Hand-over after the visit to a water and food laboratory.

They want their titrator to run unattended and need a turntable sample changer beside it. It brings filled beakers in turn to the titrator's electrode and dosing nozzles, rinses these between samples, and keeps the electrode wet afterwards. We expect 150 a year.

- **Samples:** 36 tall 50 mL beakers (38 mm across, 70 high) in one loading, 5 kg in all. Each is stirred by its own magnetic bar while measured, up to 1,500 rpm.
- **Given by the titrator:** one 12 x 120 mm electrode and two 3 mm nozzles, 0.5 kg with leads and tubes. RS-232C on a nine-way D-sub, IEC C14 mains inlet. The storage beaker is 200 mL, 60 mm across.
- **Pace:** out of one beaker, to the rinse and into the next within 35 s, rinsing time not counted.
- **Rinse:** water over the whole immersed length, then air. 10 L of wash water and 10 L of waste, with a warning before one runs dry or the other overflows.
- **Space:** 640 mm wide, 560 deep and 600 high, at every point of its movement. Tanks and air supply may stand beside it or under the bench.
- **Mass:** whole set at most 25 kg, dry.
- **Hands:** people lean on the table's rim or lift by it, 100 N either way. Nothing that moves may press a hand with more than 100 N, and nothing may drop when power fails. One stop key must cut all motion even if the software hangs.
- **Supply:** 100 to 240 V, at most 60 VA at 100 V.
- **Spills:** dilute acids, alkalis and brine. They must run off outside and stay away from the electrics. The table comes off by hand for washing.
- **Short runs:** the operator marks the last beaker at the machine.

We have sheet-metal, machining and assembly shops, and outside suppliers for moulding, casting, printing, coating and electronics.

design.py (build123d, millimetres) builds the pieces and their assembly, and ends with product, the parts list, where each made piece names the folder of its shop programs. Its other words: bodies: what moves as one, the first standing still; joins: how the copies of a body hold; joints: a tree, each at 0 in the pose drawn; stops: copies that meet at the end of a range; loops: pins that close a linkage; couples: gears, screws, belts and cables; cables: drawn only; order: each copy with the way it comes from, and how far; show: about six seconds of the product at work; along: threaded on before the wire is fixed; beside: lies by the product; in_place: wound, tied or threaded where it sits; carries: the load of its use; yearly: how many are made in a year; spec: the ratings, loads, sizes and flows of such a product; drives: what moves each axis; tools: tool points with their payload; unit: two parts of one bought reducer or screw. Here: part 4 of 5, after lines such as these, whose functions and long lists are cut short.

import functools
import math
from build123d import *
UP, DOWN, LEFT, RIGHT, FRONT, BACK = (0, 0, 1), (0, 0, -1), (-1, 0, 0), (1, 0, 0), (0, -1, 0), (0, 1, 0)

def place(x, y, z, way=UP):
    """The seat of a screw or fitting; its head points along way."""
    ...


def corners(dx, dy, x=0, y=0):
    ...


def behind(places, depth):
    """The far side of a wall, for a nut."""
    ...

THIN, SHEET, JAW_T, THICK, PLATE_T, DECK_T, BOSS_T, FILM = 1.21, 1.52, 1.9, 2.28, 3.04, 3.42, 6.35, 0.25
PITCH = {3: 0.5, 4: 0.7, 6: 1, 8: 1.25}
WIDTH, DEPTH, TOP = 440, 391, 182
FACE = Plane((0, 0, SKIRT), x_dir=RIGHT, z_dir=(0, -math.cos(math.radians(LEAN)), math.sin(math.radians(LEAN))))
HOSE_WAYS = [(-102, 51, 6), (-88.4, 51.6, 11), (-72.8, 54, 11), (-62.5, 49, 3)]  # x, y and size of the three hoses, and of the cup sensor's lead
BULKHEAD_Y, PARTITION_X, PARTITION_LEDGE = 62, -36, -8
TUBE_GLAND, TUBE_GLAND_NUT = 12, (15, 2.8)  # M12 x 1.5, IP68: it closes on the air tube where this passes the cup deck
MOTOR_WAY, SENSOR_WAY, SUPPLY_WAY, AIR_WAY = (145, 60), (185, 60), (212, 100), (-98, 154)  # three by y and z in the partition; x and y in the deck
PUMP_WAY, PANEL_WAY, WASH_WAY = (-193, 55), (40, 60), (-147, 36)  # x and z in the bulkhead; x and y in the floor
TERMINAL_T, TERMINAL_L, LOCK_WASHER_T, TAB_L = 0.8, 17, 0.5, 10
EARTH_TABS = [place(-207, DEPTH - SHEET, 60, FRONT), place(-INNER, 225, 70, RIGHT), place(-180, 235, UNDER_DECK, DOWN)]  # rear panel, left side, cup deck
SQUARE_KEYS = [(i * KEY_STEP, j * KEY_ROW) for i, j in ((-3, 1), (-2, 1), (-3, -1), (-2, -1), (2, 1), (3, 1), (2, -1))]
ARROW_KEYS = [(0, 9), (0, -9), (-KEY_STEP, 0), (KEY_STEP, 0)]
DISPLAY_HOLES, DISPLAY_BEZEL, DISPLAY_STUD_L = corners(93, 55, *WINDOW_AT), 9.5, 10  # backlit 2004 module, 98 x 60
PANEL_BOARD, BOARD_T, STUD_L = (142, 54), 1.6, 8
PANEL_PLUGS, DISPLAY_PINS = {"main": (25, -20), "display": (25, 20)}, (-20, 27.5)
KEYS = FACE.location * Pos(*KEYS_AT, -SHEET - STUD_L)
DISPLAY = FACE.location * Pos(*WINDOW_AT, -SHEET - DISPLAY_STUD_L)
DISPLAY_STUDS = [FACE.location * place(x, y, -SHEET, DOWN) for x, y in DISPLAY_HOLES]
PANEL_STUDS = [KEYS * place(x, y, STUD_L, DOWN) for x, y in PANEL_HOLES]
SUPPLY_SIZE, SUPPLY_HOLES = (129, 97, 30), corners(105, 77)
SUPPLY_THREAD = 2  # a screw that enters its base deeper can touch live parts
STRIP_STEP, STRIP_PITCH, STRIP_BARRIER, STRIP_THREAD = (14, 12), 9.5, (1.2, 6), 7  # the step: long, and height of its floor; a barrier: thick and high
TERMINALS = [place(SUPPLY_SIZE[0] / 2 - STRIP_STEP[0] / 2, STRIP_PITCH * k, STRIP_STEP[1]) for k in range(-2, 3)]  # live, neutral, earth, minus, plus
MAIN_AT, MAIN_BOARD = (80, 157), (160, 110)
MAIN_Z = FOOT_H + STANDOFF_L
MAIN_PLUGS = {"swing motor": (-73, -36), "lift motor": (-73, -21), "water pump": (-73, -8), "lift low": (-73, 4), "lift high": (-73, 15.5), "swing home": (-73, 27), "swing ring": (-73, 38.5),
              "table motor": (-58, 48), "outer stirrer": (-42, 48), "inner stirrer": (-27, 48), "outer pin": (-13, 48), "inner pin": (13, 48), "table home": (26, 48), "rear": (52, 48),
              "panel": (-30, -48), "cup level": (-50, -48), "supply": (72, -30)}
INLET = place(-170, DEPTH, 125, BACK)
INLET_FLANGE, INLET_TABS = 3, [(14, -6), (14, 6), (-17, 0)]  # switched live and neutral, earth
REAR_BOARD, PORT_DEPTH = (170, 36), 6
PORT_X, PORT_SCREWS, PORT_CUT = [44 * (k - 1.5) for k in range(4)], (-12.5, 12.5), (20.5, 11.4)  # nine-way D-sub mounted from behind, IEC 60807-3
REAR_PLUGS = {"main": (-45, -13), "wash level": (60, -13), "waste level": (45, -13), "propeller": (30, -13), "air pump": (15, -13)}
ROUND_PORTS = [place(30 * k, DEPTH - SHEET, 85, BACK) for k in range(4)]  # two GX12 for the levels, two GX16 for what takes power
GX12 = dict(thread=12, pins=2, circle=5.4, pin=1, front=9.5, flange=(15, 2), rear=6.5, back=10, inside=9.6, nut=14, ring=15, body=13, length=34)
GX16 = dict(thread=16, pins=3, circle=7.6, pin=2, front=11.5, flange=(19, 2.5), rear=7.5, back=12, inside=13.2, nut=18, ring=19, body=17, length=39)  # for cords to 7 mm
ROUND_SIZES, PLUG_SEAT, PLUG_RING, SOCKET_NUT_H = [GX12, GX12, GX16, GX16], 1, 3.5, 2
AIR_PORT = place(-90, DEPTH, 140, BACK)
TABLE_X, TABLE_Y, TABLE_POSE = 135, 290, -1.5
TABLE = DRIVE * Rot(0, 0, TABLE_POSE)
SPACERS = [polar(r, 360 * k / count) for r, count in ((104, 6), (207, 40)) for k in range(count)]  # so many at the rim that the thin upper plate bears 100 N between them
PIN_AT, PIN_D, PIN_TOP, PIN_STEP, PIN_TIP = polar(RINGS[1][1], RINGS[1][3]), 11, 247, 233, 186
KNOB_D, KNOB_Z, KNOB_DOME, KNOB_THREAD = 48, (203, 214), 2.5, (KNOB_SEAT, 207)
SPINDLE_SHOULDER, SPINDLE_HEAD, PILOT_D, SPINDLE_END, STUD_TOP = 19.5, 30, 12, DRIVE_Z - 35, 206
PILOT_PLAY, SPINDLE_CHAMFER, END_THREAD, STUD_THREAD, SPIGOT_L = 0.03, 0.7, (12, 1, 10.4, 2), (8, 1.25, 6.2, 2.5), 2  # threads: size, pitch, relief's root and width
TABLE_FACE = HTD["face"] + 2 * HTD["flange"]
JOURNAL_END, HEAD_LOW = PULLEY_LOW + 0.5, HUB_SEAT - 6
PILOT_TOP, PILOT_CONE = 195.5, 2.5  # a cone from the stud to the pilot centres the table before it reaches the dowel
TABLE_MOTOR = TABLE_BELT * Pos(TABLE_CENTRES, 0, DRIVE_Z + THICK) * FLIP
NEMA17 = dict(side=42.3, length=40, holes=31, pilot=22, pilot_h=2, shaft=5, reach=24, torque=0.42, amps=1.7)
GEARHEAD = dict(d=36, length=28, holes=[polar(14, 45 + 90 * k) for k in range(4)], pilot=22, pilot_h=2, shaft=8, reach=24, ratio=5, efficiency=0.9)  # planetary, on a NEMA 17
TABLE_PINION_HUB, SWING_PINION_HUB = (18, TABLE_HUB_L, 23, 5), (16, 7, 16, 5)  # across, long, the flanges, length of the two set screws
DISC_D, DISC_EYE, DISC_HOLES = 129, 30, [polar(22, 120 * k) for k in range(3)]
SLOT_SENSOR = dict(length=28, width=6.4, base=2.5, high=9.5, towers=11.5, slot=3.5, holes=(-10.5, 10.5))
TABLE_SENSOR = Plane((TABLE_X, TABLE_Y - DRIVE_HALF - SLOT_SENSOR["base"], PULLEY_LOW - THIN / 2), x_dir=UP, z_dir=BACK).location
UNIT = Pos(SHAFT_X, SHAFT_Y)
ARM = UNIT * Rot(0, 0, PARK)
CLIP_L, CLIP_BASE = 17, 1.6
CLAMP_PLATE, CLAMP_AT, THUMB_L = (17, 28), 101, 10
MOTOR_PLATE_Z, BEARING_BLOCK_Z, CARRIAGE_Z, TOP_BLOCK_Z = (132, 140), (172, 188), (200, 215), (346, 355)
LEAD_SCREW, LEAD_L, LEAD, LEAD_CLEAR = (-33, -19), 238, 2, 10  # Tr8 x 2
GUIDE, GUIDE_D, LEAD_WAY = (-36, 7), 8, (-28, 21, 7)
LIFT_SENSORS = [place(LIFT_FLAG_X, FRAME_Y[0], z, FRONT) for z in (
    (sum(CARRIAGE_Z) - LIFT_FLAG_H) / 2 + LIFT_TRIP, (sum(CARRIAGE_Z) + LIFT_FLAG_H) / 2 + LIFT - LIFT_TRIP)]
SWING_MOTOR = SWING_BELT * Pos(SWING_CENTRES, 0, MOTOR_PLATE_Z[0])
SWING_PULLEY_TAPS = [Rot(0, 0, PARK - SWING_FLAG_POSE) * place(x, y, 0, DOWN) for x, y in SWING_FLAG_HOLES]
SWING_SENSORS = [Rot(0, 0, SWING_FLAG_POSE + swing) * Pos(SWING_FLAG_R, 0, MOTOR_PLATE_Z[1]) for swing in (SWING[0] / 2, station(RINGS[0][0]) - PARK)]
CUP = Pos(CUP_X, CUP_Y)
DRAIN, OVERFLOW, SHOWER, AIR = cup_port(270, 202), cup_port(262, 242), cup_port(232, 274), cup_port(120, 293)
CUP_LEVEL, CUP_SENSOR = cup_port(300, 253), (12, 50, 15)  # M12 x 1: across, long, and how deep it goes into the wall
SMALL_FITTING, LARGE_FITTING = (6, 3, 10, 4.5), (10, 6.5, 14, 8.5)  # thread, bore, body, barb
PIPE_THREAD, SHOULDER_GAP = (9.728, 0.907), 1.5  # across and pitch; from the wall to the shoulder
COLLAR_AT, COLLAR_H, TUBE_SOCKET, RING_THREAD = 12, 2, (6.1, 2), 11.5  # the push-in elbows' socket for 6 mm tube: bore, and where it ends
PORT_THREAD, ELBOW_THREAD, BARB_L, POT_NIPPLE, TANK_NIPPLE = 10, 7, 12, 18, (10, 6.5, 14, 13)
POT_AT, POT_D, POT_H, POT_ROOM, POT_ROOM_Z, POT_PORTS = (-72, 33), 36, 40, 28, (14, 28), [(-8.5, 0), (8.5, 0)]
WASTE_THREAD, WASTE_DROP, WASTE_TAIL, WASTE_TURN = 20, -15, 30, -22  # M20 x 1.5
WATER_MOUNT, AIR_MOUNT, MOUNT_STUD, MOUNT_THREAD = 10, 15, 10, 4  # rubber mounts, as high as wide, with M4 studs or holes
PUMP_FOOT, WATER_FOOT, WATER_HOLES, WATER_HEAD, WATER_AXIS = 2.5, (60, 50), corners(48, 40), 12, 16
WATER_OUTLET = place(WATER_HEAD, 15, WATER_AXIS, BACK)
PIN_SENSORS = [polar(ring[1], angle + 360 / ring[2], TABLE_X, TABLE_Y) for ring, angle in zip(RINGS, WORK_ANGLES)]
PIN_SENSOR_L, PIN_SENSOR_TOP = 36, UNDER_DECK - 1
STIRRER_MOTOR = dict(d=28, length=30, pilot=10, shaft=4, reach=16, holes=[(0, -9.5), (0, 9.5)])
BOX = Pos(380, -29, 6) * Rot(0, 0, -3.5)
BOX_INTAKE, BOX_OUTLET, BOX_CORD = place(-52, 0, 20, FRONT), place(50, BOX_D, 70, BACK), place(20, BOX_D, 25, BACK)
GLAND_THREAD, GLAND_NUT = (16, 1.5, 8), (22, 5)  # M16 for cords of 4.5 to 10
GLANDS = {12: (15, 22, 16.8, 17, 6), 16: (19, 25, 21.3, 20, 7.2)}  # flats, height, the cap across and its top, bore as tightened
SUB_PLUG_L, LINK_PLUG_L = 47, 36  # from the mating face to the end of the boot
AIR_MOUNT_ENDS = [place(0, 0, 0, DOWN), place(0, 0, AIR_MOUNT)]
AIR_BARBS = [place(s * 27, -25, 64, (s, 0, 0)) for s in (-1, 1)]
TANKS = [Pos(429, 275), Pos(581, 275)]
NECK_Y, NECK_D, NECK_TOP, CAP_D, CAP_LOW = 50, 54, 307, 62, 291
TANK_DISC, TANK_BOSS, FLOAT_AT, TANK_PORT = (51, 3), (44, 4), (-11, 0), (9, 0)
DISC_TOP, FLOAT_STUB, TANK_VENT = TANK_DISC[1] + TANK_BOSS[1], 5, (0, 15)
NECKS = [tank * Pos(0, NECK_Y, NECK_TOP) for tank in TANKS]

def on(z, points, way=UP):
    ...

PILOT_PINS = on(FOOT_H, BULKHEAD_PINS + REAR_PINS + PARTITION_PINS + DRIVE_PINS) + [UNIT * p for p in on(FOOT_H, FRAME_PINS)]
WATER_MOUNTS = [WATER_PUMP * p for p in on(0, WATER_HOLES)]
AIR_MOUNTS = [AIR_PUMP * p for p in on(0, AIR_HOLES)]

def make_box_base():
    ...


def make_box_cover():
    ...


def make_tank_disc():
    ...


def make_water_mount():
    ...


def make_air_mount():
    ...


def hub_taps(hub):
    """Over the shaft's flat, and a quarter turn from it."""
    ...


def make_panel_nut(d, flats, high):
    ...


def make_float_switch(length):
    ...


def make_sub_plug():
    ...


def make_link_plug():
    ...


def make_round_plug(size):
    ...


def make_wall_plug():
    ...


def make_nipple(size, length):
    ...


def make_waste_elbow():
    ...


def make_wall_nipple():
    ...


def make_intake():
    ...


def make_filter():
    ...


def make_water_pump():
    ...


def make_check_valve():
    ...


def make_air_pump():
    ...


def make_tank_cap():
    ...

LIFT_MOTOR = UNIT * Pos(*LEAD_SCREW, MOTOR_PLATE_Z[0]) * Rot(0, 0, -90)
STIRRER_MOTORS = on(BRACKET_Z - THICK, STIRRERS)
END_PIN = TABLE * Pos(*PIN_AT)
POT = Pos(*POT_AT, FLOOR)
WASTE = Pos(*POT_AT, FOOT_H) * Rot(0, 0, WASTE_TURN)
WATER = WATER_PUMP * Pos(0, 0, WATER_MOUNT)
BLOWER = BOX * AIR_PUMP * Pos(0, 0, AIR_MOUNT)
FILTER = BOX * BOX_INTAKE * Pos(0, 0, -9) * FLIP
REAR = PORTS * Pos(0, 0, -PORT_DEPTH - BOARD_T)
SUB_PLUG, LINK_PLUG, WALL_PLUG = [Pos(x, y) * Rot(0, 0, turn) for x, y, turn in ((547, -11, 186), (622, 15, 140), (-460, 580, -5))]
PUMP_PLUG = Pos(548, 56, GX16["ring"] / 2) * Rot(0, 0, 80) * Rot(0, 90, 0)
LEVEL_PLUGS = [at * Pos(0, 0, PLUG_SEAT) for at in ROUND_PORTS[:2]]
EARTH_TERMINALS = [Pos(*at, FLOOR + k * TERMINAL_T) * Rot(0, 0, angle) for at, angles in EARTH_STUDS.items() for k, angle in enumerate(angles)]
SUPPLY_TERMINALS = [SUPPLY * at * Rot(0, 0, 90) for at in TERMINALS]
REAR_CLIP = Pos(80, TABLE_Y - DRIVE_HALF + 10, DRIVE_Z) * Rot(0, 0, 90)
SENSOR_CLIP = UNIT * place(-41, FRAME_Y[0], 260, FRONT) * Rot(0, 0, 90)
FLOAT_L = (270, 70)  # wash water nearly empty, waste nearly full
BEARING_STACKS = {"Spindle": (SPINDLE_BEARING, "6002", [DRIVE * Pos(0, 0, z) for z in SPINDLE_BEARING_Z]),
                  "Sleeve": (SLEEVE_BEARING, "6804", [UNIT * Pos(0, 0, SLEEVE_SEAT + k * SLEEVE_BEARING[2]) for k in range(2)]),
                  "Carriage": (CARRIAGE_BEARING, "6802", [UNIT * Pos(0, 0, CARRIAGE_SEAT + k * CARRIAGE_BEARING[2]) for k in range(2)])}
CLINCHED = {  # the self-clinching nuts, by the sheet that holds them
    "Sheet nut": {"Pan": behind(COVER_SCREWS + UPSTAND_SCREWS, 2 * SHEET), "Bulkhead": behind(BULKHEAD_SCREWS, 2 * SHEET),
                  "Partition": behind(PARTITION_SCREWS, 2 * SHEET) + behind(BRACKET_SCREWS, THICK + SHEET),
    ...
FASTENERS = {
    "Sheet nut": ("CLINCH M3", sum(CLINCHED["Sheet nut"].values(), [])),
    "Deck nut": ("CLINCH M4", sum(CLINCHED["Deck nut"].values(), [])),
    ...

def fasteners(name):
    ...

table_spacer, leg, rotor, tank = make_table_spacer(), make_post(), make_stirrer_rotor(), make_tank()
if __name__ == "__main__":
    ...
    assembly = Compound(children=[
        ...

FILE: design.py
        *[POT * Pos(*at, POT_H) * make_nipple(LARGE_FITTING, POT_NIPPLE) for at in POT_PORTS],  # Pot nipple
        WASTE * make_waste_elbow(),  # Waste elbow-1
        *[at * make_water_mount() for at in WATER_MOUNTS],  # Water pump mount
        WATER * make_water_pump(),  # Water pump-1
        WATER * WATER_OUTLET * make_check_valve(),  # Check valve-1
        *[at * make_wall_nipple() for at in (AIR_PORT, BOX * BOX_OUTLET)],  # Air nipple
        BOX * make_box_base(),  # Box base-1
        BOX * make_box_cover(),  # Box cover-1
        *[BOX * at * make_air_mount() for at in AIR_MOUNTS],  # Air pump mount
        BLOWER * make_air_pump(),  # Air pump-1
        BOX * BOX_INTAKE * make_intake(),  # Intake-1
        FILTER * make_filter(),  # Air filter-1
        *[at * tank for at in TANKS],  # Tank
        *[at * make_tank_disc() for at in NECKS],  # Tank disc
        *[at * make_tank_cap() for at in NECKS],  # Tank cap
        NECKS[0] * Pos(*FLOAT_AT) * make_float_switch(FLOAT_L[0]),  # Wash level switch-1
        NECKS[1] * Pos(*FLOAT_AT) * make_float_switch(FLOAT_L[1]),  # Waste level switch-1
        *[at * Pos(*FLOAT_AT, DISC_TOP) * make_panel_nut(8, 12, 3.5) for at in NECKS],  # Float nut
        NECKS[1] * Pos(*TANK_PORT, DISC_TOP) * make_nipple(TANK_NIPPLE, 32),  # Tank nipple-1
        SUB_PLUG * make_sub_plug(),  # Serial plug-1
        LINK_PLUG * make_link_plug(),  # Meter plug-1
        PUMP_PLUG * make_round_plug(GX16),  # Pump plug-1
        *[at * make_round_plug(GX12) for at in LEVEL_PLUGS],  # Level plug
        WALL_PLUG * make_wall_plug(),  # Wall plug-1
        *fasteners("Sheet nut"),  # Sheet nut
        *fasteners("Deck nut"),  # Deck nut
        *fasteners("Foot nut"),  # Foot nut
        *fasteners("Foot screw"),  # Foot screw
        *fasteners("Standoff"),  # Standoff
        *fasteners("Main board screw"),  # Main board screw
        *fasteners("Earth stud"),  # Earth stud
        *fasteners("Earth nut"),  # Earth nut

        *fasteners("Bulkhead screw"),  # Bulkhead screw
        *fasteners("Partition screw"),  # Partition screw
        *fasteners("Rear screw"),  # Rear screw
        *fasteners("Cover screw"),  # Cover screw
        *fasteners("Side screw"),  # Side screw
        *fasteners("Hood screw"),  # Hood screw
        *fasteners("Deck screw"),  # Deck screw
        *fasteners("Ledge screw"),  # Ledge screw
        *fasteners("Panel screw"),  # Panel screw
        *fasteners("Display screw"),  # Display screw
        *fasteners("Supply washer"),  # Supply washer
        *fasteners("Supply screw"),  # Supply screw
        *fasteners("Terminal screw"),  # Terminal screw
        *fasteners("Inlet screw"),  # Inlet screw
        *fasteners("Air port nut"),  # Air port nut
        *fasteners("Water pump nut"),  # Water pump nut
        *fasteners("Drive deck screw"),  # Drive deck screw
        *fasteners("Housing screw"),  # Housing screw
        *fasteners("Table motor screw"),  # Table motor screw
        *fasteners("Table motor washer"),  # Table motor washer
        *fasteners("Gearhead screw"),  # Gearhead screw
        *fasteners("Table pinion set screw"),  # Table pinion set screw
        *fasteners("Table sensor screw"),  # Table sensor screw
        *fasteners("Disc screw"),  # Disc screw
        *fasteners("Spindle washer"),  # Spindle washer
        *fasteners("Spindle nut"),  # Spindle nut
        *fasteners("Hub screw"),  # Hub screw
        *fasteners("Hub dowel"),  # Hub dowel
        *fasteners("Lower plate screw"),  # Lower plate screw
        *fasteners("Boss screw"),  # Boss screw
        *fasteners("Upper plate screw"),  # Upper plate screw
        *fasteners("Chain screw"),  # Chain screw
        *fasteners("Pin magnet"),  # Pin magnet
        *fasteners("Bracket screw"),  # Bracket screw
        *fasteners("Stirrer screw"),  # Stirrer screw
        *fasteners("Rotor set screw"),  # Rotor set screw
        *fasteners("Rotor magnet"),  # Rotor magnet
        *fasteners("Upper sensor nut"),  # Upper sensor nut
        *fasteners("Lower sensor nut"),  # Lower sensor nut
        *fasteners("Unit screw"),  # Unit screw
        *fasteners("Frame screw"),  # Frame screw
        *fasteners("Frame dowel"),  # Frame dowel
        *fasteners("Post screw"),  # Post screw
        *fasteners("Lift motor screw"),  # Lift motor screw
        *fasteners("Swing motor washer"),  # Swing motor washer
        *fasteners("Swing motor screw"),  # Swing motor screw
        *fasteners("Swing pinion set screw"),  # Swing pinion set screw
        *fasteners("Swing sensor screw"),  # Swing sensor screw
        *fasteners("Lift sensor screw"),  # Lift sensor screw
        *fasteners("Swing stop pin"),  # Swing stop pin
        *fasteners("Sleeve cap screw"),  # Sleeve cap screw
        *fasteners("Carriage cap screw"),  # Carriage cap screw
        *fasteners("Swing flag screw"),  # Swing flag screw
        *fasteners("Lift flag screw"),  # Lift flag screw
        *fasteners("Lead nut screw"),  # Lead nut screw
        *fasteners("Guide set screw"),  # Guide set screw
        *fasteners("Column screw"),  # Column screw
        *fasteners("Lift knob screw"),  # Lift knob screw
        *fasteners("Arm set screw"),  # Arm set screw
        *fasteners("Tail set screw"),  # Tail set screw
        *fasteners("Holder insert"),  # Holder insert
        *fasteners("Electrode ring"),  # Electrode ring
        *fasteners("Nozzle ring"),  # Nozzle ring
        *fasteners("Retainer screw"),  # Retainer screw
        *fasteners("Lap screw"),  # Lap screw
        *fasteners("Drop screw"),  # Drop screw
        *fasteners("Holder screw"),  # Holder screw
        *fasteners("Ring screw"),  # Ring screw
        *fasteners("Flange screw"),  # Flange screw
        *fasteners("Beaker holder screw"),  # Beaker holder screw
        *fasteners("Box foot"),  # Box foot
        *fasteners("Box screw"),  # Box screw
        *fasteners("Air mount screw"),  # Air mount screw
        *fasteners("Air pump screw"),  # Air pump screw
        *fasteners("Box nut"),  # Box nut
        *fasteners("Gland"),  # Gland
        behind([BOX * BOX_CORD], SHEET)[0] * make_panel_nut(GLAND_THREAD[0], *GLAND_NUT),  # Gland nut-1
    ])


def made(material, finish):
    return {"material": material, "finish": finish}


def bought(name, material, finish, grams, threads=(), **more):
    return {"bought": name, "material": material, "finish": finish, "grams": grams, **({"threads": list(threads)} if threads else {}), **more}


def point(at, x=0, y=0, z=0):
    return [round(v, 3) for v in (at * Pos(x, y, z)).position]


def heading(at, way=UP):
    return [round(v, 6) for v in (at * Pos(*way)).position - at.position]


def thread(at, d, depth, male=False, pitch=None):
    return {"male": male, "d": d, "pitch": pitch or PITCH[d], "from": point(at), "to": point(at, z=-depth)}


def taps(places, depth):
    return [thread(at, 3, depth) for at in places]


def stem(d, pitch=1, length=ELBOW_THREAD, top=0):
    return [thread(Pos(0, 0, top), d, length, True, pitch)]


def every(name, count=None):
    return [f"{name}-{k + 1}" for k in range(count or len(FASTENERS[name][1]))]


def copies(*names):
    return [copy for name in names for copy in (every(name) if name in FASTENERS else [f"{name}-1"])]


def joined(many, host, how):
    return [[copy, host, how] for copy in many]


def put(what, way=UP, travel=60):
    return {"put": [what] if isinstance(what, str) else what, "from": list(way), "travel": travel}


def fit(name, which=slice(None), travel=30, side=1):
    """Steps that bring fasteners in along their own axes."""
    ways = {}
    for copy, at in list(zip(every(name), FASTENERS[name][1]))[which]:
        ways.setdefault(tuple(heading(at, (0, 0, side))), []).append(copy)
    return [put(many, way, travel) for way, many in ways.items()]


def held_by(name, sheet):
    """Which of the self-clinching nuts sit in this sheet."""
    hosts = [host for host, places in CLINCHED[name].items() for _ in places]
    return slice(hosts.index(sheet), hosts.index(sheet) + hosts.count(sheet))


def clinch(sheet):
    return [step for name in CLINCHED if sheet in CLINCHED[name] for step in fit(name, held_by(name, sheet))]


def group(name, *steps):
    return {"group": name, "steps": [step for item in steps for step in (item if isinstance(item, list) else [item])]}


def bearing(name, k, way=UP, travel=70):
    return put([f"{name} outer ring-{k}", f"{name} inner ring-{k}"], way, travel)


def hinge(name, on_body, at, **more):
    return {"name": name, "type": "hinge", "on": on_body, "moves": name, "at": at, "axis": list(UP), **more}


def stepper_drive(joint, by, gain, speed):
    """Peak is where the motor slips at its driver's current; half of that is rated."""
    peak = NEMA17["torque"] * PHASE_AMPS[joint] / NEMA17["amps"] * gain
    return {"joint": joint, "by": by, "rated": round(peak / 2, 2), "peak": round(peak, 2), "speed": speed}


# A hand stalls the table's rim at 21 N, the arm's tip at 9 N and the lift at 47 N; arm and carriage weigh 8.5 N, or 13.5 with the payload.
# An electrode or nozzle that meets something on the way down slides up in its O-ring.
PHASE_AMPS = {"table": 0.7, "lift": 0.2, "swing": 1.2}
BELT_EFFICIENCY, SCREW_EFFICIENCY = 0.95, 0.3  # the screw locks itself, so the arm stays up without power
WHITE, IVORY, BLUE = "#f1f1ee paint", "#efeee6 plastic", "#3c46c4 plastic"
GALVANISED, PAINTED = made("galvanised steel DX51D", "zinc steel"), made("steel DC01", WHITE)
STAINLESS, TURNED = made("stainless steel 304", "stainless steel"), made("stainless steel 303", "stainless steel")
ALUMINIUM, ARM_BAR = made("aluminium 6061-T6", "aluminium"), made("aluminium 6061-T6", WHITE)
NATURAL, RUBBER, BOARD = made("PP", IVORY), made("rubber NBR", "black rubber"), made("FR4", "green plastic")
MADE = {
    **dict.fromkeys(["Pan", "Bulkhead", "Drive deck"], GALVANISED),
    **dict.fromkeys(["Partition", "Stirrer bracket"], made("aluminium 5052-H32", "aluminium")),  # no steel near the stirrers' magnets
    # Spills stand on these two: a clear epoxy powder coat, which bears dilute acids, alkalis and brine, covers both faces and all edges, also under trim and spacers
    **dict.fromkeys(["Lower plate", "Table boss"], made("aluminium 5052-H32", "aluminium")),
    **dict.fromkeys(["Rear panel", "Side panel", "Right side panel", "Left cover", "Right cover", "Column", "Column back", "Beaker holder", "Box base", "Box cover"], PAINTED),
    **dict.fromkeys(["Cup deck", "Table deck"], made("aluminium 5052-H32", WHITE)),
    **dict.fromkeys(["Left overlay", "Right overlay", "Display overlay"], made("PET", BLUE)),
    **dict.fromkeys(["Upper plate", "Home disc", "Sleeve cap", "Carriage cap", "Lift flag", "Swing flag", "Clamp plate"], STAINLESS),
    **dict.fromkeys(["Table spacer", "End pin", "Arm shaft", "Inner spacer", "Pulley spacer", "Lift knob"], TURNED),
    **dict.fromkeys(["Spindle housing", "Outer spacer", "Table hub", "Stirrer rotor", "Frame back", "Motor plate", "Post", "Bearing block", "Top block", "Carriage"], ALUMINIUM),
    **dict.fromkeys(["Arm hub", "Arm bar", "Drop bar"], ARM_BAR),
    **dict.fromkeys(["Cartridge holder", "Cartridge", "Rinse cup", "Cup flange", "Rinse ring", "Drain pot"], NATURAL),
    **dict.fromkeys(["Rubber stop", "Collar seal", "Hose seal"], RUBBER),
    **dict.fromkeys(["Swing sleeve", "Swing key"], made("phosphor bronze", "bronze")),
    **dict.fromkeys(["Main board", "Panel board", "Rear board"], BOARD),
    "Spindle": {**TURNED, "threads": stem(*STUD_THREAD[:2], STUD_TOP - PILOT_TOP, STUD_TOP) + stem(*END_THREAD[:2], JOURNAL_END - SPINDLE_END, JOURNAL_END)},
    "Keypad sheet": made("PET", "#26262c plastic"), "Pane": made("acrylic", "clear"), "Gasket": made("rubber FKM", "#3a2a1c plastic"),
    **dict.fromkeys(["Wiper", "Screw wiper"], made("felt", "#1e1e1e plastic")), "Tank disc": made("PVC", "#6e7276 plastic"),
    "Drip hood": PAINTED, "Motor slide": GALVANISED, "Retainer": NATURAL,
    **dict.fromkeys(["Column seal", "Side seal"], made("foam", "#f1f1ee plastic")),  # closed-cell silicone, self-adhesive
    "Key film": made("rubber NBR", "#5560d0 plastic"),  # 60 Shore A; it is glued only between the keys
}
TABLE_STEPPER = "stepper motor NEMA 17, 42 x 40, 0.42 N m, 1.7 A, with planetary gearbox 5:1, 36 across, D shaft 8"
SWING_STEPPER = "stepper motor NEMA 17, 42 x 40, D shaft 5, 0.42 N m, 1.7 A"
LIFT_STEPPER = "lead screw stepper motor NEMA 17, 42 x 40, 0.42 N m, 1.7 A, Tr8 x 2 cut to 238"
STIRRER = "brushless motor 28 x 30 with driver, 24 V 4 W, 0.015 N m, D shaft 4"
SENSOR = bought("slotted photo-interrupter 5 V, 3.5 gap, with leads", "PC", "black plastic", 3)
TACT = "tactile switch 6 x 6, through-hole, 1.6 N, with {} cap"
STEPPER_TAPS = taps(on(0, corners(NEMA17["holes"], NEMA17["holes"])), 4.5)
FLOAT_THREAD = stem(8, 1.25, DISC_TOP + FLOAT_STUB, DISC_TOP + FLOAT_STUB)
SOCKET_THREADS = {size["thread"]: stem(size["thread"], 1, size["front"], size["front"]) for size in (GX12, GX16)}
PLUG_THREADS = {size["thread"]: [thread(Pos(0, 0, size["front"] - PLUG_SEAT), size["thread"], size["front"] - PLUG_SEAT - PLUG_RING, pitch=1)] for size in (GX12, GX16)}
PUSH_IN, TAPER = "swivelling push-in elbow, taper thread R 1/8 with sealant, for 6 mm tube", stem(*PIPE_THREAD, ELBOW_THREAD + SHOULDER_GAP, SHOULDER_GAP)
TAPE_NAME = "self-adhesive closed-cell EPDM foam tape 3 x 1, {} long"
BOUGHT = {
    **{name: {"bought": size, **({"finish": "stainless steel"} if size.startswith("ISO") else {})} for name, (size, _) in FASTENERS.items()},
    **{f"{name} {part} ring": {"bought": f"BEARING {number}"} for name, (_, number, _) in BEARING_STACKS.items() for part in ("outer", "inner")},
    "Ledge screw": {"bought": FASTENERS["Ledge screw"][0], "finish": WHITE},  # stainless, with painted heads
    "Ring screw": bought("long countersunk screw M3 x 50, stainless A2", "stainless steel 304", "stainless steel", 2.9, stem(3, 0.5, 20, -30)),
    "Supply washer": bought("large or penny washer ISO7093 M3, 9 x 0.8, zinc steel", "mild steel S235", "zinc steel", 0.35),
    "Foot": bought("rubber foot 38 x 25 with steel washer, for an M6 screw", "rubber", "black rubber", 28),
    "Grommet": bought("rubber grommet, 20 hole, 15 bore, 1.5 panel", "rubber", "black rubber", 2, flexible=True),
    "Gland seal": bought("flat sealing washer for an M12 gland, 16 x 12 x 1.5", "rubber EPDM", "black rubber", 0.2),
    "Tube gland nut": bought("hex lock nut M12x1.5, 15 across flats, 2.8 high", "brass", "nickel", 2, [thread(Pos(0, 0, TUBE_GLAND_NUT[1]), TUBE_GLAND, TUBE_GLAND_NUT[1], pitch=GLAND_THREAD[1])]),
    "Lock washer": bought("toothed lock washer DIN 6797 A, M4", "spring steel", "zinc steel", 0.1),
    "Pilot pin": bought("self-clinching pilot pin 4 x 6, knurled under its head", "mild steel S235", "zinc steel", 0.6),
    "Cup deck tape": bought(TAPE_NAME.format(192), "foam", "#d8d8d4 plastic", 0.1, flexible=True),
    "Table deck tape": bought(TAPE_NAME.format(820), "foam", "#d8d8d4 plastic", 0.4, flexible=True),
    "Cover tape": bought(TAPE_NAME.format(190), "foam", "#d8d8d4 plastic", 0.1, flexible=True),
    "Weld bush": bought("tapped weld stud M3 x 8, ISO 13918 IT", "mild steel S235", "steel", 1, taps([Pos(0, 0, STUD_L)], 6.5)),
    "Display bush": bought("tapped weld stud M2.5 x 10", "mild steel S235", "steel", 0.7, [thread(Pos(0, 0, DISPLAY_STUD_L), 2.5, 8.5, pitch=0.45)]),
    "Earth tab": bought("weld-on earth tab 6.3 x 0.8, steel", "mild steel S235", "steel", 0.7),
    "Deck earth tab": bought("weld-on earth tab 6.3 x 0.8, AlMg3", "aluminium 5052-H32", "aluminium", 0.2),
    "Water pump mount": bought("rubber buffer mount 10 x 10 M4, two studs 10 mm", "rubber", "black rubber", 4, stem(4, 0.7, MOUNT_STUD) + stem(4, 0.7, MOUNT_STUD, WATER_MOUNT + MOUNT_STUD)),
    "Air pump mount": bought("rubber buffer mount 15 x 15 M4, two tapped holes", "rubber", "black rubber", 7, [thread(at, 4, MOUNT_THREAD) for at in AIR_MOUNT_ENDS]),
    "Display": bought("LCD module 2004, 20 x 4 characters, green, 5 V", "glass", "#3f8a2c plastic", 70),
    "Function key": bought(TACT.format("square"), "PBT", "#5560d0 plastic", 0.9),
    "Arrow key": bought(TACT.format("round"), "PBT", "#5560d0 plastic", 0.6),
    "Start stop key": bought(TACT.format("large round"), "PBT", "#d8d8e0 plastic", 0.7),
    "Power supply": bought("enclosed power supply 100-240 V to 24 V, 108 W, 4.5 A", "aluminium", "aluminium", 370,
                           taps(on(0, SUPPLY_HOLES, DOWN), SUPPLY_THREAD) + [thread(at, 4, STRIP_THREAD) for at in TERMINALS]),
    "Supply terminal": bought("insulated crimp ring terminal M4", "copper", "tin", 0.7),
    "Mains inlet": bought("IEC C14 inlet with 2 A fuse and two-pole switch, 250 V, screwed", "PA6", "black plastic", 30),
    "Mains plug": bought("IEC C13 connector of the mains cord, 10 A 250 V", "PVC", "#9a9a9a plastic", 30),
    "Earth terminal": bought("crimp ring terminal M4 for the earth wire", "copper", "tin", 0.7),
    "Port socket": bought("D-sub socket, nine-way, upright, for a board", "steel", "nickel", 7, taps(on(0, [(u, 0) for u in PORT_SCREWS]), PORT_DEPTH)),
    "Jack post": bought("D-sub jack post M3 x 6", "brass", "nickel", 1, stem(3, 0.5, 6)),
    "Level socket": bought("GX12 panel socket, 2 pins, 5 A", "zinc", "nickel", 6, SOCKET_THREADS[12]),
    "Power socket": bought("GX16 panel socket, 3 pins, 7 A", "zinc", "nickel", 11, SOCKET_THREADS[16]),
    "Socket nut": bought("panel nut M12 x 1, 14 across, 2 thick", "brass", "nickel", 1, [thread(Pos(0, 0, SOCKET_NUT_H), 12, SOCKET_NUT_H, pitch=1)]),
    "Power socket nut": bought("panel nut M16 x 1, 18 across, 2 thick", "brass", "nickel", 1.4, [thread(Pos(0, 0, SOCKET_NUT_H), 16, SOCKET_NUT_H, pitch=1)]),
    "Gland nut": bought("gland lock nut M16 x 1.5, 22 across, 5 thick", "PA6", "dark grey plastic", 1.3, [thread(Pos(0, 0, GLAND_NUT[1]), GLAND_THREAD[0], GLAND_NUT[1], pitch=GLAND_THREAD[1])]),
    "Float nut": bought("plastic nut M8 of the float switch", "PP", "dark grey plastic", 0.3, [thread(Pos(0, 0, 3.5), 8, 3.5)]),
    "Housing circlip": bought("bore circlip DIN 472, 32 x 1.2", "spring steel", "blackened steel", 2.3),
    "Sleeve circlip": bought("shaft circlip DIN 471, 20 x 1.2", "spring steel", "blackened steel", 1.3),
    "Shaft circlip": bought("shaft circlip DIN 471, 15 x 1", "spring steel", "blackened steel", 0.7),
    "Table key": bought("parallel key DIN 6885 A, 5 x 5 x 16", "steel C45", "steel", 3),
    "Table pulley": bought("timing pulley HTD 3M, 120 teeth, bore 15 with keyway", "aluminium 6061", "aluminium", 280, taps(on(TABLE_FACE, DISC_HOLES), 8)),
    "Table pinion": bought("timing pulley HTD 3M, 20 teeth, bore 8", "aluminium 6061", "aluminium", 12, taps(hub_taps(TABLE_PINION_HUB), 5)),
    "Swing pulley": bought("timing pulley GT2, 80 teeth, bore 20 with keyway", "aluminium 6061", "aluminium", 53, taps(SWING_PULLEY_TAPS, 7)),
    "Swing pinion": bought("timing pulley GT2, 20 teeth, bore 5", "aluminium 6061", "aluminium", 6, taps(hub_taps(SWING_PINION_HUB), 5.5)),
    "Table belt": bought("timing belt HTD 3M, 9 wide, 450 long, 150 teeth", "rubber", "black rubber", 10, flexible=True),
    "Swing belt": bought("timing belt GT2, 6 wide, 280 long, 140 teeth", "rubber", "black rubber", 2.1, flexible=True),
    "Table motor": bought(TABLE_STEPPER, "steel", "black paint", 500, taps(on(0, GEARHEAD["holes"]), 4.5)),
    "Table motor shaft": bought(TABLE_STEPPER, "steel", "steel", 13),
    "Swing motor": bought(SWING_STEPPER, "steel", "black paint", 275, STEPPER_TAPS),
    "Swing motor shaft": bought(SWING_STEPPER, "steel", "steel", 5),
    "Lift motor": bought(LIFT_STEPPER, "steel", "black paint", 274, STEPPER_TAPS),
    "Lead screw": bought(LIFT_STEPPER, "stainless steel 304", "steel", 77, stem(8, LEAD, LEAD_L - 3, LEAD_L)),
    "Lead nut": bought(LIFT_STEPPER, "brass", "brass", 12, [thread(Pos(0, 0, 10), 8, 15, pitch=LEAD)]),
    "Stirrer motor": bought(STIRRER, "steel", "steel", 70, taps(on(0, STIRRER_MOTOR["holes"]), 4.5)),
    "Stirrer shaft": bought(STIRRER, "steel", "steel", 3),
    **dict.fromkeys(["Swing sensor", "Lift sensor"], SENSOR),
    "Table sensor": bought("slotted photo-interrupter 5 V, 3.5 gap, 11 deep, with leads", "PC", "black plastic", 3.5),
    "Pin sensor": bought("Hall sensor in an M8 x 1 barrel, 5 to 24 V", "brass", "nickel", 12, stem(8, 1, PIN_SENSOR_L, PIN_SENSOR_L)),
    "Cup sensor": bought("capacitive sensor in an M12 x 1 plastic barrel, 10 to 30 V, with lead", "PBT", "black plastic", 20, stem(CUP_SENSOR[0], 1, CUP_SENSOR[1], CUP_SENSOR[1])),
    "Guide rod": bought("hardened and ground shaft 8 h6, 184 long", "hardened shaft steel", "chrome", 72),
    "Shaft bush": bought("flanged polymer plain bush 15 x 17 x 12", "PA6", "dark grey plastic", 1.2),
    "Lead screw bush": bought("flanged polymer plain bush 8 x 10 x 10", "PA6", "dark grey plastic", 0.6),
    "Upper trim": bought("PVC edge trim for 1.2 sheet, 1350 long, butt-joined", "soft PVC", "#3a3a3e plastic", 48, flexible=True),
    "Lower trim": bought("PVC edge trim for 3 sheet, 1350 long, butt-joined", "soft PVC", "#3a3a3e plastic", 35, flexible=True),
    "Knob": bought("six-lobe knob 48, M8 brass bush", "bakelite", "black plastic", 38, [thread(Pos(0, 0, KNOB_THREAD[1]), 8, KNOB_THREAD[1] - KNOB_THREAD[0]), *taps([Pos(0, 0, KNOB_Z[1])], 6)]),
    "Clamp screw": bought("knurled thumb screw M4 x 10, head 14", "stainless steel 303", "stainless steel", 11, stem(4, 0.7, THUMB_L)),
    "Cartridge screw": bought("knurled nylon thumb screw M4 x 10, head 10", "PA6", IVORY, 1, stem(4, 0.7, THUMB_L)),
    "Lead clip": bought("self-adhesive cable clip 17 x 20", "PA6", "#e6dfc0 plastic", 1.3),
    "Ring elbow": bought(PUSH_IN, "PP", IVORY, 1.6, TAPER),
    "Release collar": bought(PUSH_IN, "acetal (POM)", "black plastic", 0.2),
    "Cup elbow": bought("barbed elbow, taper thread R 1/8 with PTFE tape, for 8 mm tube", "PP", IVORY, 2, TAPER),
    "Pot nipple": bought("barbed nipple M10 x 1 for 8 mm tube", "PP", IVORY, 1, stem(LARGE_FITTING[0])),
    "Tank nipple": bought("barbed nipple M10 x 1 for 12 mm hose", "PP", "white plastic", 2, stem(TANK_NIPPLE[0])),
    "Waste elbow": bought("barbed elbow M20 x 1.5 for 12 mm hose", "PP", "white plastic", 7, stem(WASTE_THREAD, 1.5, 12, 12)),
    "Air nipple": bought("bulkhead nipple M10 x 1, barbed at both ends", "brass", "nickel", 13, stem(10, 1, 10)),
    "Intake": bought("bulkhead air inlet M10 x 1", "brass", "nickel", 13, stem(10, 1, 16)),
    "Air filter": bought("in-line air filter M10 x 1, for 4 mm tube", "PP", "white plastic", 12, [thread(Pos(0, 0, 8), 10, 8, pitch=1)]),
    "Water pump": bought("diaphragm liquid pump 24 V 8 W, 0.6 L/min", "PP", "dark grey plastic", 150, [thread(WATER_OUTLET, 6, ELBOW_THREAD + 1)]),
    "Check valve": bought("check valve M6 for 4 mm tube", "PP", "white plastic", 2, stem(SMALL_FITTING[0])),
    "Air pump": bought("diaphragm air pump 24 V 15 W, 12 L/min", "aluminium", "dark grey plastic", 700),
    "Tank": bought("10 L polyethylene can with handle", "HDPE", "#f3f3f0 plastic", 560, [thread(Pos(0, NECK_Y, NECK_TOP), NECK_D, NECK_TOP - CAP_LOW, True, 4)]),
    "Tank cap": bought("open-top screw cap 54 for the can", "PP", "#f3f3f0 plastic", 14, [thread(Pos(), NECK_D, NECK_TOP - CAP_LOW, pitch=4)]),
    "Wash level switch": bought("float switch M8, 270 stem, reed contact", "PP", "white plastic", 22, FLOAT_THREAD),
    "Waste level switch": bought("float switch M8, 70 stem, reed contact", "PP", "white plastic", 12, FLOAT_THREAD),
    "Level plug": bought("GX12 cable plug, 2 contacts, 5 A", "zinc", "nickel", 11, PLUG_THREADS[12]),
    "Pump plug": bought("GX16 cable plug, 3 contacts, 7 A", "zinc", "nickel", 20, PLUG_THREADS[16]),
    "Wall plug": bought("moulded plug of the mains cord, 15 A 125 V, earthed", "PVC", "#9a9a9a plastic", 22),
    "Serial plug": bought("D-sub plug, nine-way, with metal hood and locking screws", "zinc", "#b9bfc4 paint", 45),
    "Meter plug": bought("latching plug, moulded on its cable", "PVC", "black plastic", 8),
}
FRONTWARD, OUTWARD = heading(FACE.location), heading(ARM, RIGHT)
INWARD = heading(FACE.location, DOWN)
KEY_COPIES = every("Function key", len(SQUARE_KEYS)) + every("Arrow key", len(ARROW_KEYS)) + ["Start stop key-1"]


def laid(d, finish, *corners):
    """A lead in straight runs, with bends of four diameters."""
    line = [Vector(*p) for p in corners]
    runs = [b - a for a, b in zip(line, line[1:])]
    room = [run.length * (0.98 if k in (0, len(runs) - 1) else 0.49) for k, run in enumerate(runs)]
    spots = [(line[0], runs[0])]
    for k, (u, v) in enumerate(zip(runs, runs[1:])):
        cut = min(max(4 * d * math.tan(math.radians(u.get_angle(v)) / 2), d), room[k], room[k + 1])
        spots += [(line[k + 1] - u.normalized() * cut, u), (line[k + 1] + v.normalized() * cut, v)]
    return cable(d, finish, spots + [(line[-1], runs[-1])])


def draped(d, finish, *points, body="base"):
    """A hose or cord that hangs and lies freely."""
    line = [Vector(*p) for p in points]
    runs = [(b - a).normalized() for a, b in zip(line, line[1:])]
    return cable(d, finish, zip(line, [u + v for u, v in zip([runs[0], *runs], [*runs, runs[-1]])]), body)


def cable(d, finish, spots, body="base"):
    return {"d": d, "finish": finish, "through": [[body, [round(v, 2) for v in p], [round(v, 3) for v in way.normalized()]] for p, way in spots]}


def out_of(at, length, x=0, y=0, z=0):
    """A lead's end, and its first corner straight ahead."""
    return point(at, x, y, z), point(at, x, y, z + length)


def to_main(plug, z, x=0):
    """The last corner of a lead, and its plug on the main board."""
    u, v = MAIN_AT[0] + MAIN_PLUGS[plug][0] + x, MAIN_AT[1] + MAIN_PLUGS[plug][1]
    return (u, v, z), (u, v, MAIN_Z + BOARD_T)


def lane(way, y, z):
    """Through a grommet of the partition, off its middle."""
    return (PARTITION_X - 20, way[0] + y, way[1] + z), (PARTITION_X + 14, way[0] + y, way[1] + z)


def motor_socket(motor, gearhead=0):
    return out_of(motor * place(NEMA17["side"] / 2 + 4, 0, 4 - NEMA17["length"] - gearhead, RIGHT), 16)


def in_clip(clip, d, y=0, lead=18):
    """Straight through a clip, from its far end."""
    return [point(clip, x, y, CLIP_BASE + d / 2) for x in (CLIP_L + lead, -lead)]


def barrel(k, length):
    """The last corner of an earth lead, and its ring terminal."""
    return out_of(EARTH_TERMINALS[k] * place(0, -TERMINAL_L, 2, FRONT), length)[::-1]


def lift_sensor_lead(k, x, y, plug):
    start = point(UNIT * LIFT_SENSORS[k], -SLOT_SENSOR["length"] / 2, 0, 1.3)
    u, v, _ = point(UNIT, LEAD_WAY[0] + x, LEAD_WAY[1] + 0.5)
    upper, lower = in_clip(SENSOR_CLIP, 2.2, lead=30)
    down = [(*upper[:2], start[2]), lower, (u, v, BEARING_BLOCK_Z[1] + 8)] if k else [(u, v, start[2])]
    return laid(2, GREY, start, *down, (u, v, 60 - 3 * k), (u, SENSOR_WAY[0] + y, 60 - 3 * k), *lane(SENSOR_WAY, y, -3 * k), *to_main(plug, 60 - 3 * k))


def swing_sensor_lead(k, y, z, plug, *corners):
    start = out_of(UNIT * SWING_SENSORS[k] * place(SLOT_SENSOR["length"] / 2, 0, 1.3, RIGHT), 14)
    return laid(2, GREY, *start, *corners, *[(-75, SENSOR_WAY[0] + y, height) for height in (90, SENSOR_WAY[1] + z)], *lane(SENSOR_WAY, y, z), *to_main(plug, SENSOR_WAY[1] + z))


def terminal(k, aside):
    """Out of a crimp on the supply's strip, and round a bend to the left."""
    start, corner = out_of(SUPPLY_TERMINALS[k] * place(0, -TERMINAL_L, 2, FRONT), 10)
    return start, corner, (corner[0] - aside, *corner[1:])


def elbow_tip(at, size, back=0):
    return point(CUP * at, size[2] / 2 + BARB_L - back, 0, size[2] / 2 + 1)


def in_socket(at, x):
    """On the axis of a push-in elbow's socket."""
    return point(CUP * at, x, 0, SMALL_FITTING[2] / 2 + 1)


def wash_loop(k):
    z = TOP + 6 + 6.2 * k
    return [(-226 - 3 * k, 20, 174), (-219 - 3 * k, 6 - 2 * k, 155 - 3 * k), (-197, 6 - 2 * k, 140 - 6.5 * k), (-163 + 3 * k, 10 - 2 * k, 148 - 5 * k), (-134 + 5 * k, 17 - k, 180 - 2 * k),
            (-123, 42, z + 6), (-122, 76, z + 1), (-140, 104, z), (-168, 112, z), (-200, 104, z), (-222 - k, 76, z), (-228 - 2 * k, 44, z - 1)]


def level_lead(k, *points):
    x, _, _ = point(TANKS[k])
    loops = [(x - 4 + 63 * math.cos(math.radians(a)), 541 + a / 160, 262 - a / 200 + 66 * math.sin(math.radians(a))) for a in range(45, 901, 45)]
    return draped(3.5, BLACK, *out_of(NECKS[k], 5, *FLOAT_AT, DISC_TOP + FLOAT_STUB), *points, *loops, (x - 40, 552 + 5 * k, 165), (385, 550 + 5 * k, 112 - 5 * k), (240, 530, 88 - 5 * k), (100, 490, 84 - 5 * k), *out_of(LEVEL_PLUGS[k], 20, z=GX12["length"])[::-1])


BLACK, GREY, GREEN, CLEAR_PVC = "black rubber", "grey plastic", "green plastic", "#e9e6d8 plastic"
WATER_MOTOR_END = point(WATER, WATER_HEAD - 45, -13, WATER_AXIS)
# Mains, 100 to 240 V, 60 VA: inlet with 2 A fuse and two-pole switch > live and neutral, tied together > supply, all in the left rear corner.
# Earth: inlet > a stud of its own on the pan. From a second stud, leads go to the supply and to the painted walls round the mains wiring: rear panel, left side
#   and cup deck. Bulkhead, partition and the arm's frame are screwed bare to the pan; the other covers lie beyond them, where there is only 24 V.
# 24 V, 4.5 A, from the supply through the partition to the main board, where it feeds the 5 V converter, the rear board's regulator and a 10 A relay.
# Switched 24 V, behind that relay: three DRV8825 drivers (table, lift and swing motor at PHASE_AMPS, each on a four-core lead; their fault lines go to the controller),
#   two stirrers with drivers of their own (0.2 A each; supply and speed line), and four 12 A MOSFETs, each with a resettable fuse of its own: water pump (0.35 A,
#   1.7 A stalled, fuse 0.5 A), and through the rear lead air pump (0.6 A, 3 A stalled, fuse 1.1 A), propeller and control box (fuses 0.5 A).
# Plugs: JST VH for the supply, PH for the stirrers, the cup's sensor and the float switches, XH for the rest, so that no 5 V sensor's lead fits a 24 V header.
# Stop: the start/stop key, a broken panel lead or power-up clears the latch, which drops the relay and disables the drivers whatever the controller does. The
#   controller can set it again only by a new pulse after the key is let go; it then raises the lift and finds home. There are no brakes, encoders or fans.
# Interlocks, in the main board's circuit and not in software: the lift's upper sensor passes the steps of the table and swing motors only with the arm up,
#   and the cup's sensor switches off the water pump's MOSFET.
CABLES = [
    *[laid(2.4, colour, *out_of(INLET, -14, *INLET_TABS[k], -32), (-135, 345, 108 - 2.6 * k), *terminal(k, 50)[::-1]) for k, colour in enumerate(("brown plastic", "blue plastic"))],
    laid(2.4, GREEN, *out_of(INLET, -24, *INLET_TABS[2], -32), (-160, 312, 70), *barrel(0, 22)),
    laid(2.4, GREEN, *terminal(2, 45), (-112, 330, 60), *barrel(1, 35)),
    laid(2.4, GREEN, *out_of(EARTH_TABS[0], 16, z=TAB_L), *barrel(2, 20)),
    laid(2.4, GREEN, *out_of(EARTH_TABS[1], 18, z=TAB_L), *barrel(3, 20)),
    laid(2.4, GREEN, *out_of(EARTH_TABS[2], 110, z=TAB_L), *barrel(4, 14)),
    *[laid(2.4, colour, *terminal(3 + k, 28), (-79.5, 290, 71.5 - STRIP_PITCH * k), (-79.5, SUPPLY_WAY[0], SUPPLY_WAY[1] - 3 * k), *lane(SUPPLY_WAY, 0, -3 * k), (-8, 150, 82 - 3 * k), *to_main("supply", 82 - 3 * k, 2 - 4 * k))
      for k, colour in enumerate(("black plastic", "red plastic"))],
    laid(4, BLACK, *motor_socket(TABLE_MOTOR, GEARHEAD["length"]), (-23, TABLE_Y, 130), (-23, TABLE_Y, 62), (-23, 205, 62), *to_main("table motor", 62)),
    laid(4, BLACK, *motor_socket(LIFT_MOTOR), (-142, 170, 58), (-90, 148, 58), *lane(MOTOR_WAY, 3, -2), *to_main("lift motor", 58)),
    laid(4, BLACK, *motor_socket(UNIT * SWING_MOTOR), (-134, 103, 58), (-90, 142, 58), *lane(MOTOR_WAY, -3, -2), *to_main("swing motor", 58)),
    laid(3, BLACK, WATER_MOTOR_END, (*WATER_MOTOR_END[:2], PUMP_WAY[1]), (PUMP_WAY[0], 88, PUMP_WAY[1]), (-118, 98, 68), (-90, 145, 66), *lane(MOTOR_WAY, 0, 3.5), *to_main("water pump", 64)),
    lift_sensor_lead(0, 1.3, -2, "lift low"),
    lift_sensor_lead(1, -1.3, 1, "lift high"),
    swing_sensor_lead(0, -2, 3, "swing home", (-44, 166, 141.3), (-44, 170, 112)),
    swing_sensor_lead(1, 2, 3, "swing ring", (-44, 205, 141.3), (-44, 196, 112)),
    laid(2, GREY, *out_of(TABLE_SENSOR * place(-SLOT_SENSOR["length"] / 2, 0, 0.8, LEFT), 10), *to_main("table home", 52)),
    laid(3, BLACK, *out_of(STIRRER_MOTORS[0], -35, z=-STIRRER_MOTOR["length"]), *to_main("outer stirrer", 70)),
    laid(3, BLACK, *out_of(STIRRER_MOTORS[1] * place(0, -STIRRER_MOTOR["d"] / 2, -25, FRONT), 14), (26, 194, 95), *to_main("inner stirrer", 65)),
    laid(2.5, GREY, (*PIN_SENSORS[0], PIN_SENSOR_TOP - PIN_SENSOR_L), (*PIN_SENSORS[0], 95), *to_main("outer pin", 65)),
    laid(2.5, GREY, (*PIN_SENSORS[1], PIN_SENSOR_TOP - PIN_SENSOR_L), (*PIN_SENSORS[1], 128), (98, 212, 128), (98, 212, 80), *to_main("inner pin", 60)),
    laid(5, GREY, *out_of(REAR, -25, *REAR_PLUGS["main"]), (80, 325, 115), *in_clip(REAR_CLIP, 5, 1, 35), (125, 175, 95), *to_main("rear", 65)),
    *[laid(2.5, GREY, *out_of(socket, -11, z=-size["back"]), *out_of(REAR, -16, *REAR_PLUGS[plug])[::-1]) for socket, size, plug in zip(ROUND_PORTS, ROUND_SIZES, list(REAR_PLUGS)[1:])],

    laid(5, GREY, *out_of(KEYS, -21, *PANEL_PLUGS["main"], -BOARD_T), (PANEL_WAY[0], 36, PANEL_WAY[1]), (PANEL_WAY[0], 78, PANEL_WAY[1]), *to_main("panel", PANEL_WAY[1])),
    laid(4, GREY, *out_of(KEYS, -13, *PANEL_PLUGS["display"], -BOARD_T), *out_of(DISPLAY, -13, *DISPLAY_PINS, -BOARD_T)[::-1]),
    laid(3, GREY, *out_of(CUP * CUP_LEVEL, 12, z=CUP_SENSOR[1] - CUP_SENSOR[2]), (-33, 30, 205), *[(*HOSE_WAYS[3][:2], z) for z in (205, 150)],
         *[(PANEL_WAY[0] - 5, y, z) for y, z in ((42, 150), (42, PANEL_WAY[1]), (78, PANEL_WAY[1]))], *to_main("cup level", PANEL_WAY[1])),
    draped(7, "#9a9a9a plastic", *out_of(INLET, 25, -14, 0, 48), (-190, 505, 100), (-215, 545, 40), (-270, 562, 5), (-344, 567, 4), (-383, 573, 7), point(WALL_PLUG, 44, 0, 8)),
    # Wash water, air and waste; the 4 x 6 tube is polyurethane, which both barbs and push-in elbows hold
    draped(6, CLEAR_PVC, point(WATER, WATER_HEAD, -15 - BARB_L, WATER_AXIS), (*WASH_WAY, 45), (*WASH_WAY, 24), (-145, 19, 5), (-143, -9, 3.2), (-165, -42, 3.5), (-205, -28, 35), (-216, -15, 97),
           (-221, -9, 140), *[p for k in range(4) for p in wash_loop(k)[::-1]]),
    laid(6, CLEAR_PVC, *out_of(WATER * WATER_OUTLET, 21, z=14 + BARB_L), (-102, 51, 157), (-102, 51, 200), in_socket(SHOWER, 47), in_socket(SHOWER, TUBE_SOCKET[1])),
    laid(6, CLEAR_PVC, *out_of(AIR_PORT, -25, z=-10 - BARB_L), (-62, 305, 152), (-58, 270, 165), (-58, 180, 160), (*AIR_WAY, 152), (*AIR_WAY, 213), in_socket(AIR, 40), in_socket(AIR, TUBE_SOCKET[1])),
    laid(11, CLEAR_PVC, elbow_tip(DRAIN, LARGE_FITTING), elbow_tip(DRAIN, LARGE_FITTING, -22), *out_of(POT, 22, *POT_PORTS[1], POT_H + POT_NIPPLE)[::-1]),
    draped(11, CLEAR_PVC, elbow_tip(OVERFLOW, LARGE_FITTING), (-83.5, 53.5, 213), (-88, 52, 195), (-88, 51, 175), (-84, 41, 130), *out_of(POT, 12, *POT_PORTS[0], POT_H + POT_NIPPLE)[::-1]),
    draped(18, "#8d8f92 plastic", point(WASTE, WASTE_TAIL, 0, WASTE_DROP), point(WASTE, WASTE_TAIL + 12, 0, WASTE_DROP),
           *[(x, y, 9.1) for x, y in ((0, 10), (66, 7), (143, 15), (213, 44), (263, 104), (282, 173), (279, 246), (258, 320), (229, 380), (170, 416), (90, 422),
                                     (-20, 418), (-130, 418), (-185, 474), (-130, 530), (0, 528))]),
    # Pump box
    laid(6, CLEAR_PVC, *out_of(FILTER, 14, z=40 + BARB_L), *out_of(BLOWER * AIR_BARBS[0], 24, z=BARB_L)[::-1]),
    laid(6, CLEAR_PVC, *out_of(BLOWER * AIR_BARBS[1], 24, z=BARB_L), point(BLOWER, 63, 45, 64), *out_of(BOX * BOX_OUTLET, -18, z=-10 - BARB_L)[::-1]),
    *[laid(2, colour, *out_of(BLOWER * place(8 * s, 62, 27, BACK), 12), *out_of(BOX * BOX_CORD, -10, 1.2 * s, z=-GLAND_THREAD[2])[::-1]) for s, colour in ((-1, "black plastic"), (1, "red plastic"))],
    draped(9, "#d9d6b4 plastic", *out_of(BOX * BOX_OUTLET, 8, z=4 + BARB_L), (454, 261, 72), (473, 261, 60), (490, 240, 36), (494, 205, 22), (505, 178, 32), (507, 160, 64), (486, 138, 104), (453, 122, 113), (398, 126, 111),
           (355, 142, 111), (348, 211, 111), (380, 252, 113), (436, 255, 114), (466, 212, 116), (434, 136, 121), (368, 144, 121), (330, 199, 121), (359, 245, 123), (416, 236, 123), (470, 205, 125),
           (493, 172, 120), (470, 135, 124)),
    draped(7, "#303236 plastic", *out_of(BOX * BOX_CORD, 3, z=GLANDS[GLAND_THREAD[0]][1]), (423.5, 264, 30), (440, 269.5, 27), (480, 258, 22), (506, 250, 50), (523, 222, 47), (522, 178, 34), (507, 140, 26), (487, 110, 14), (496, 88, 12), (522, 98, 17),
           (534, 123, 24), (532, 170, 16), (528, 220, 8), (545, 250, 6), (565, 232, 8), (562, 200, 8), (546, 178, 5), (549, 152, 4), (561, 129, 5), *out_of(PUMP_PLUG, 9, z=GX16["length"])[::-1]),
    draped(4, "#303236 plastic", point(SUB_PLUG, SUB_PLUG_L, 0, 7.5), point(SUB_PLUG, SUB_PLUG_L + 12, 0, 7.5), (478, 0, 4), (469, 32, 2.2), (478, 70, 2.2), (516, 85, 2.2), (560, 106, 2.2), (587, 72, 4), (569, 39, 2.2), (518, 38, 2.2),
           (480, 49, 7), (478, 70, 14), (519, 56, 21), (568, 58, 21), (586, 44, 14), (548, 29, 12), (494, 37, 14), (486, 72, 19), (535, 86, 22), (562, 80, 21.5), (580, 62, 10), point(LINK_PLUG, LINK_PLUG_L + 10, 0, 4), point(LINK_PLUG, LINK_PLUG_L, 0, 4)),
    # Level leads, and the bead chain from the knob to the end pin
    level_lead(0, (432, 322, 328), (452, 320, 326), (492, 326, 300), (504, 350, 294), (504, 440, 300), (496, 520, 305)),
    level_lead(1, (580, 335, 334), (606, 356, 333), (642, 440, 337), (648, 515, 318)),
    draped(2.4, "stainless steel", point(TABLE, 0, -3, KNOB_Z[1] + 1.3), (135, 264, 215.5), (135, 235, 214.5), (138, 212, 214.3), (152, 226, 214.3), (175, 260, 214.3), (186, 297, 214.3), (202, 316, 215),
           (216, 316, 219), (217, 302, 238), point(END_PIN, 8, 0, PIN_TOP + 1.5), point(END_PIN, 3, 0, PIN_TOP + 1.3), body="table"),
]

product = {
    "name": "Turntable sample changer, 36 places",
    "yearly": 150,
    "pieces": {**{name: {"folder": name.lower().replace(" ", "_"), **piece} for name, piece in MADE.items()}, **BOUGHT},
    "bodies": {
        "base": ["Pan-1"],
        "table": copies("Spindle", "Inner spacer", "Pulley spacer", "Table key", "Table pulley", "Home disc", "Disc screw", "Spindle washer", "Spindle nut", "Table hub", "Hub screw",
                        "Hub dowel", "Lower plate", "Table boss", "Boss screw", "Upper plate", "Lower plate screw", "Upper plate screw", "Knob", "End pin", "Pin magnet", "Chain screw", "Lower trim", "Upper trim")
        + every("Spindle inner ring", 2) + every("Table spacer", len(SPACERS)),  # knob, table, end pin and cartridge come off by hand
        "table rotor": copies("Table motor shaft", "Table pinion", "Table pinion set screw"),
        "carriage": copies("Carriage", "Lead nut", "Lead nut screw", "Carriage cap", "Carriage cap screw", "Lift flag", "Lift flag screw") + every("Carriage outer ring", 2),
        "lead screw": copies("Lead screw", "Lift knob", "Lift knob screw"),
        "arm": copies("Arm shaft", "Arm hub", "Arm set screw", "Tail set screw", "Arm bar", "Lap screw", "Drop bar", "Drop screw", "Cartridge holder", "Holder screw", "Cartridge", "Retainer", "Retainer screw",
                      "Electrode ring", "Nozzle ring", "Holder insert", "Clamp plate", "Clamp screw", "Lead clip") + every("Cartridge screw", 2) + every("Carriage inner ring", 2) + every("Shaft circlip", 2),
        "sleeve": copies("Swing sleeve", "Swing key", "Swing pulley", "Swing flag", "Swing flag screw") + every("Sleeve inner ring", 2) + every("Sleeve circlip", 2),
        "swing rotor": copies("Swing motor shaft", "Swing pinion", "Swing pinion set screw"),
        **{f"{name} stirrer": [f"Stirrer shaft-{k}", f"Stirrer rotor-{k}", f"Rotor set screw-{k}", f"Rotor magnet-{2 * k - 1}", f"Rotor magnet-{2 * k}"] for k, name in ((1, "outer"), (2, "inner"))},
    },
    "joins": [
        *joined(copies("Foot nut", "Standoff", "Earth stud") + every("Pilot pin", len(PILOT_PINS)), "Pan-1", "press"),
        *[[copy, f"{sheet}-1", "press"] for name, sheets in CLINCHED.items() for sheet in sheets for copy in every(name)[held_by(name, sheet)]],
        *joined(every("Holder insert"), "Cartridge holder-1", "press"),  # knurled, and melted in
        *[[copy, host, "snap"] for copy, host in zip(every("Grommet", 6), ["Partition-1"] * 3 + ["Bulkhead-1"] * 2 + ["Pan-1"])],
        *joined(every("Weld bush", len(PANEL_STUDS)) + every("Display bush", len(DISPLAY_STUDS)), "Right cover-1", "weld"),  # capacitor discharge, like the tabs
        ["Earth tab-1", "Rear panel-1", "weld"], ["Earth tab-2", "Side panel-1", "weld"], ["Deck earth tab-1", "Cup deck-1", "weld"],
        ["Column back-1", "Column-1", "weld"],  # TIG
        ["Cup flange-1", "Rinse cup-1", "weld"],  # hot air, with PP rod
        *joined(copies("Left overlay", "Cover tape", "Hose seal"), "Left cover-1", "glue"), *joined(copies("Right overlay", "Key film", "Display overlay"), "Right cover-1", "glue"), ["Pane-1", "Display overlay-1", "glue"],
        ["Keypad sheet-1", "Key film-1", "glue"],
        *joined(every("Cup deck tape", 2), "Cup deck-1", "glue"), ["Table deck tape-1", "Table deck-1", "glue"], ["Column seal-1", "Cup deck-1", "glue"],
        ["Side seal-1", "Side panel-1", "glue"], ["Side seal-2", "Right side panel-1", "glue"],
        *joined(KEY_COPIES, "Panel board-1", "solder"), *joined(every("Port socket", len(PORT_X)), "Rear board-1", "solder"),
        ["Mains plug-1", "Mains inlet-1", "press"],  # only plugged in, and held by its contacts
        # The bearings have transition fits, drawn at nominal size; shoulders, caps, circlips and the spindle's nut locate the rings
        *[[f"{name} outer ring-{k}", seat, "press"] for name, seat in (("Spindle", "Spindle housing-1"), ("Sleeve", "Bearing block-1"), ("Carriage", "Carriage-1")) for k in (1, 2)],
        *[[f"{name} inner ring-{k}", seat, "press"] for name, seat in (("Spindle", "Spindle-1"), ("Sleeve", "Swing sleeve-1"), ("Carriage", "Arm shaft-1")) for k in (1, 2)],
        ["Housing circlip-1", "Spindle housing-1", "snap"], *joined(every("Sleeve circlip", 2), "Swing sleeve-1", "snap"), *joined(every("Shaft circlip", 2), "Arm shaft-1", "snap"),
        ["Hub dowel-1", "Table hub-1", "press"], ["Swing stop pin-1", "Motor plate-1", "press"],
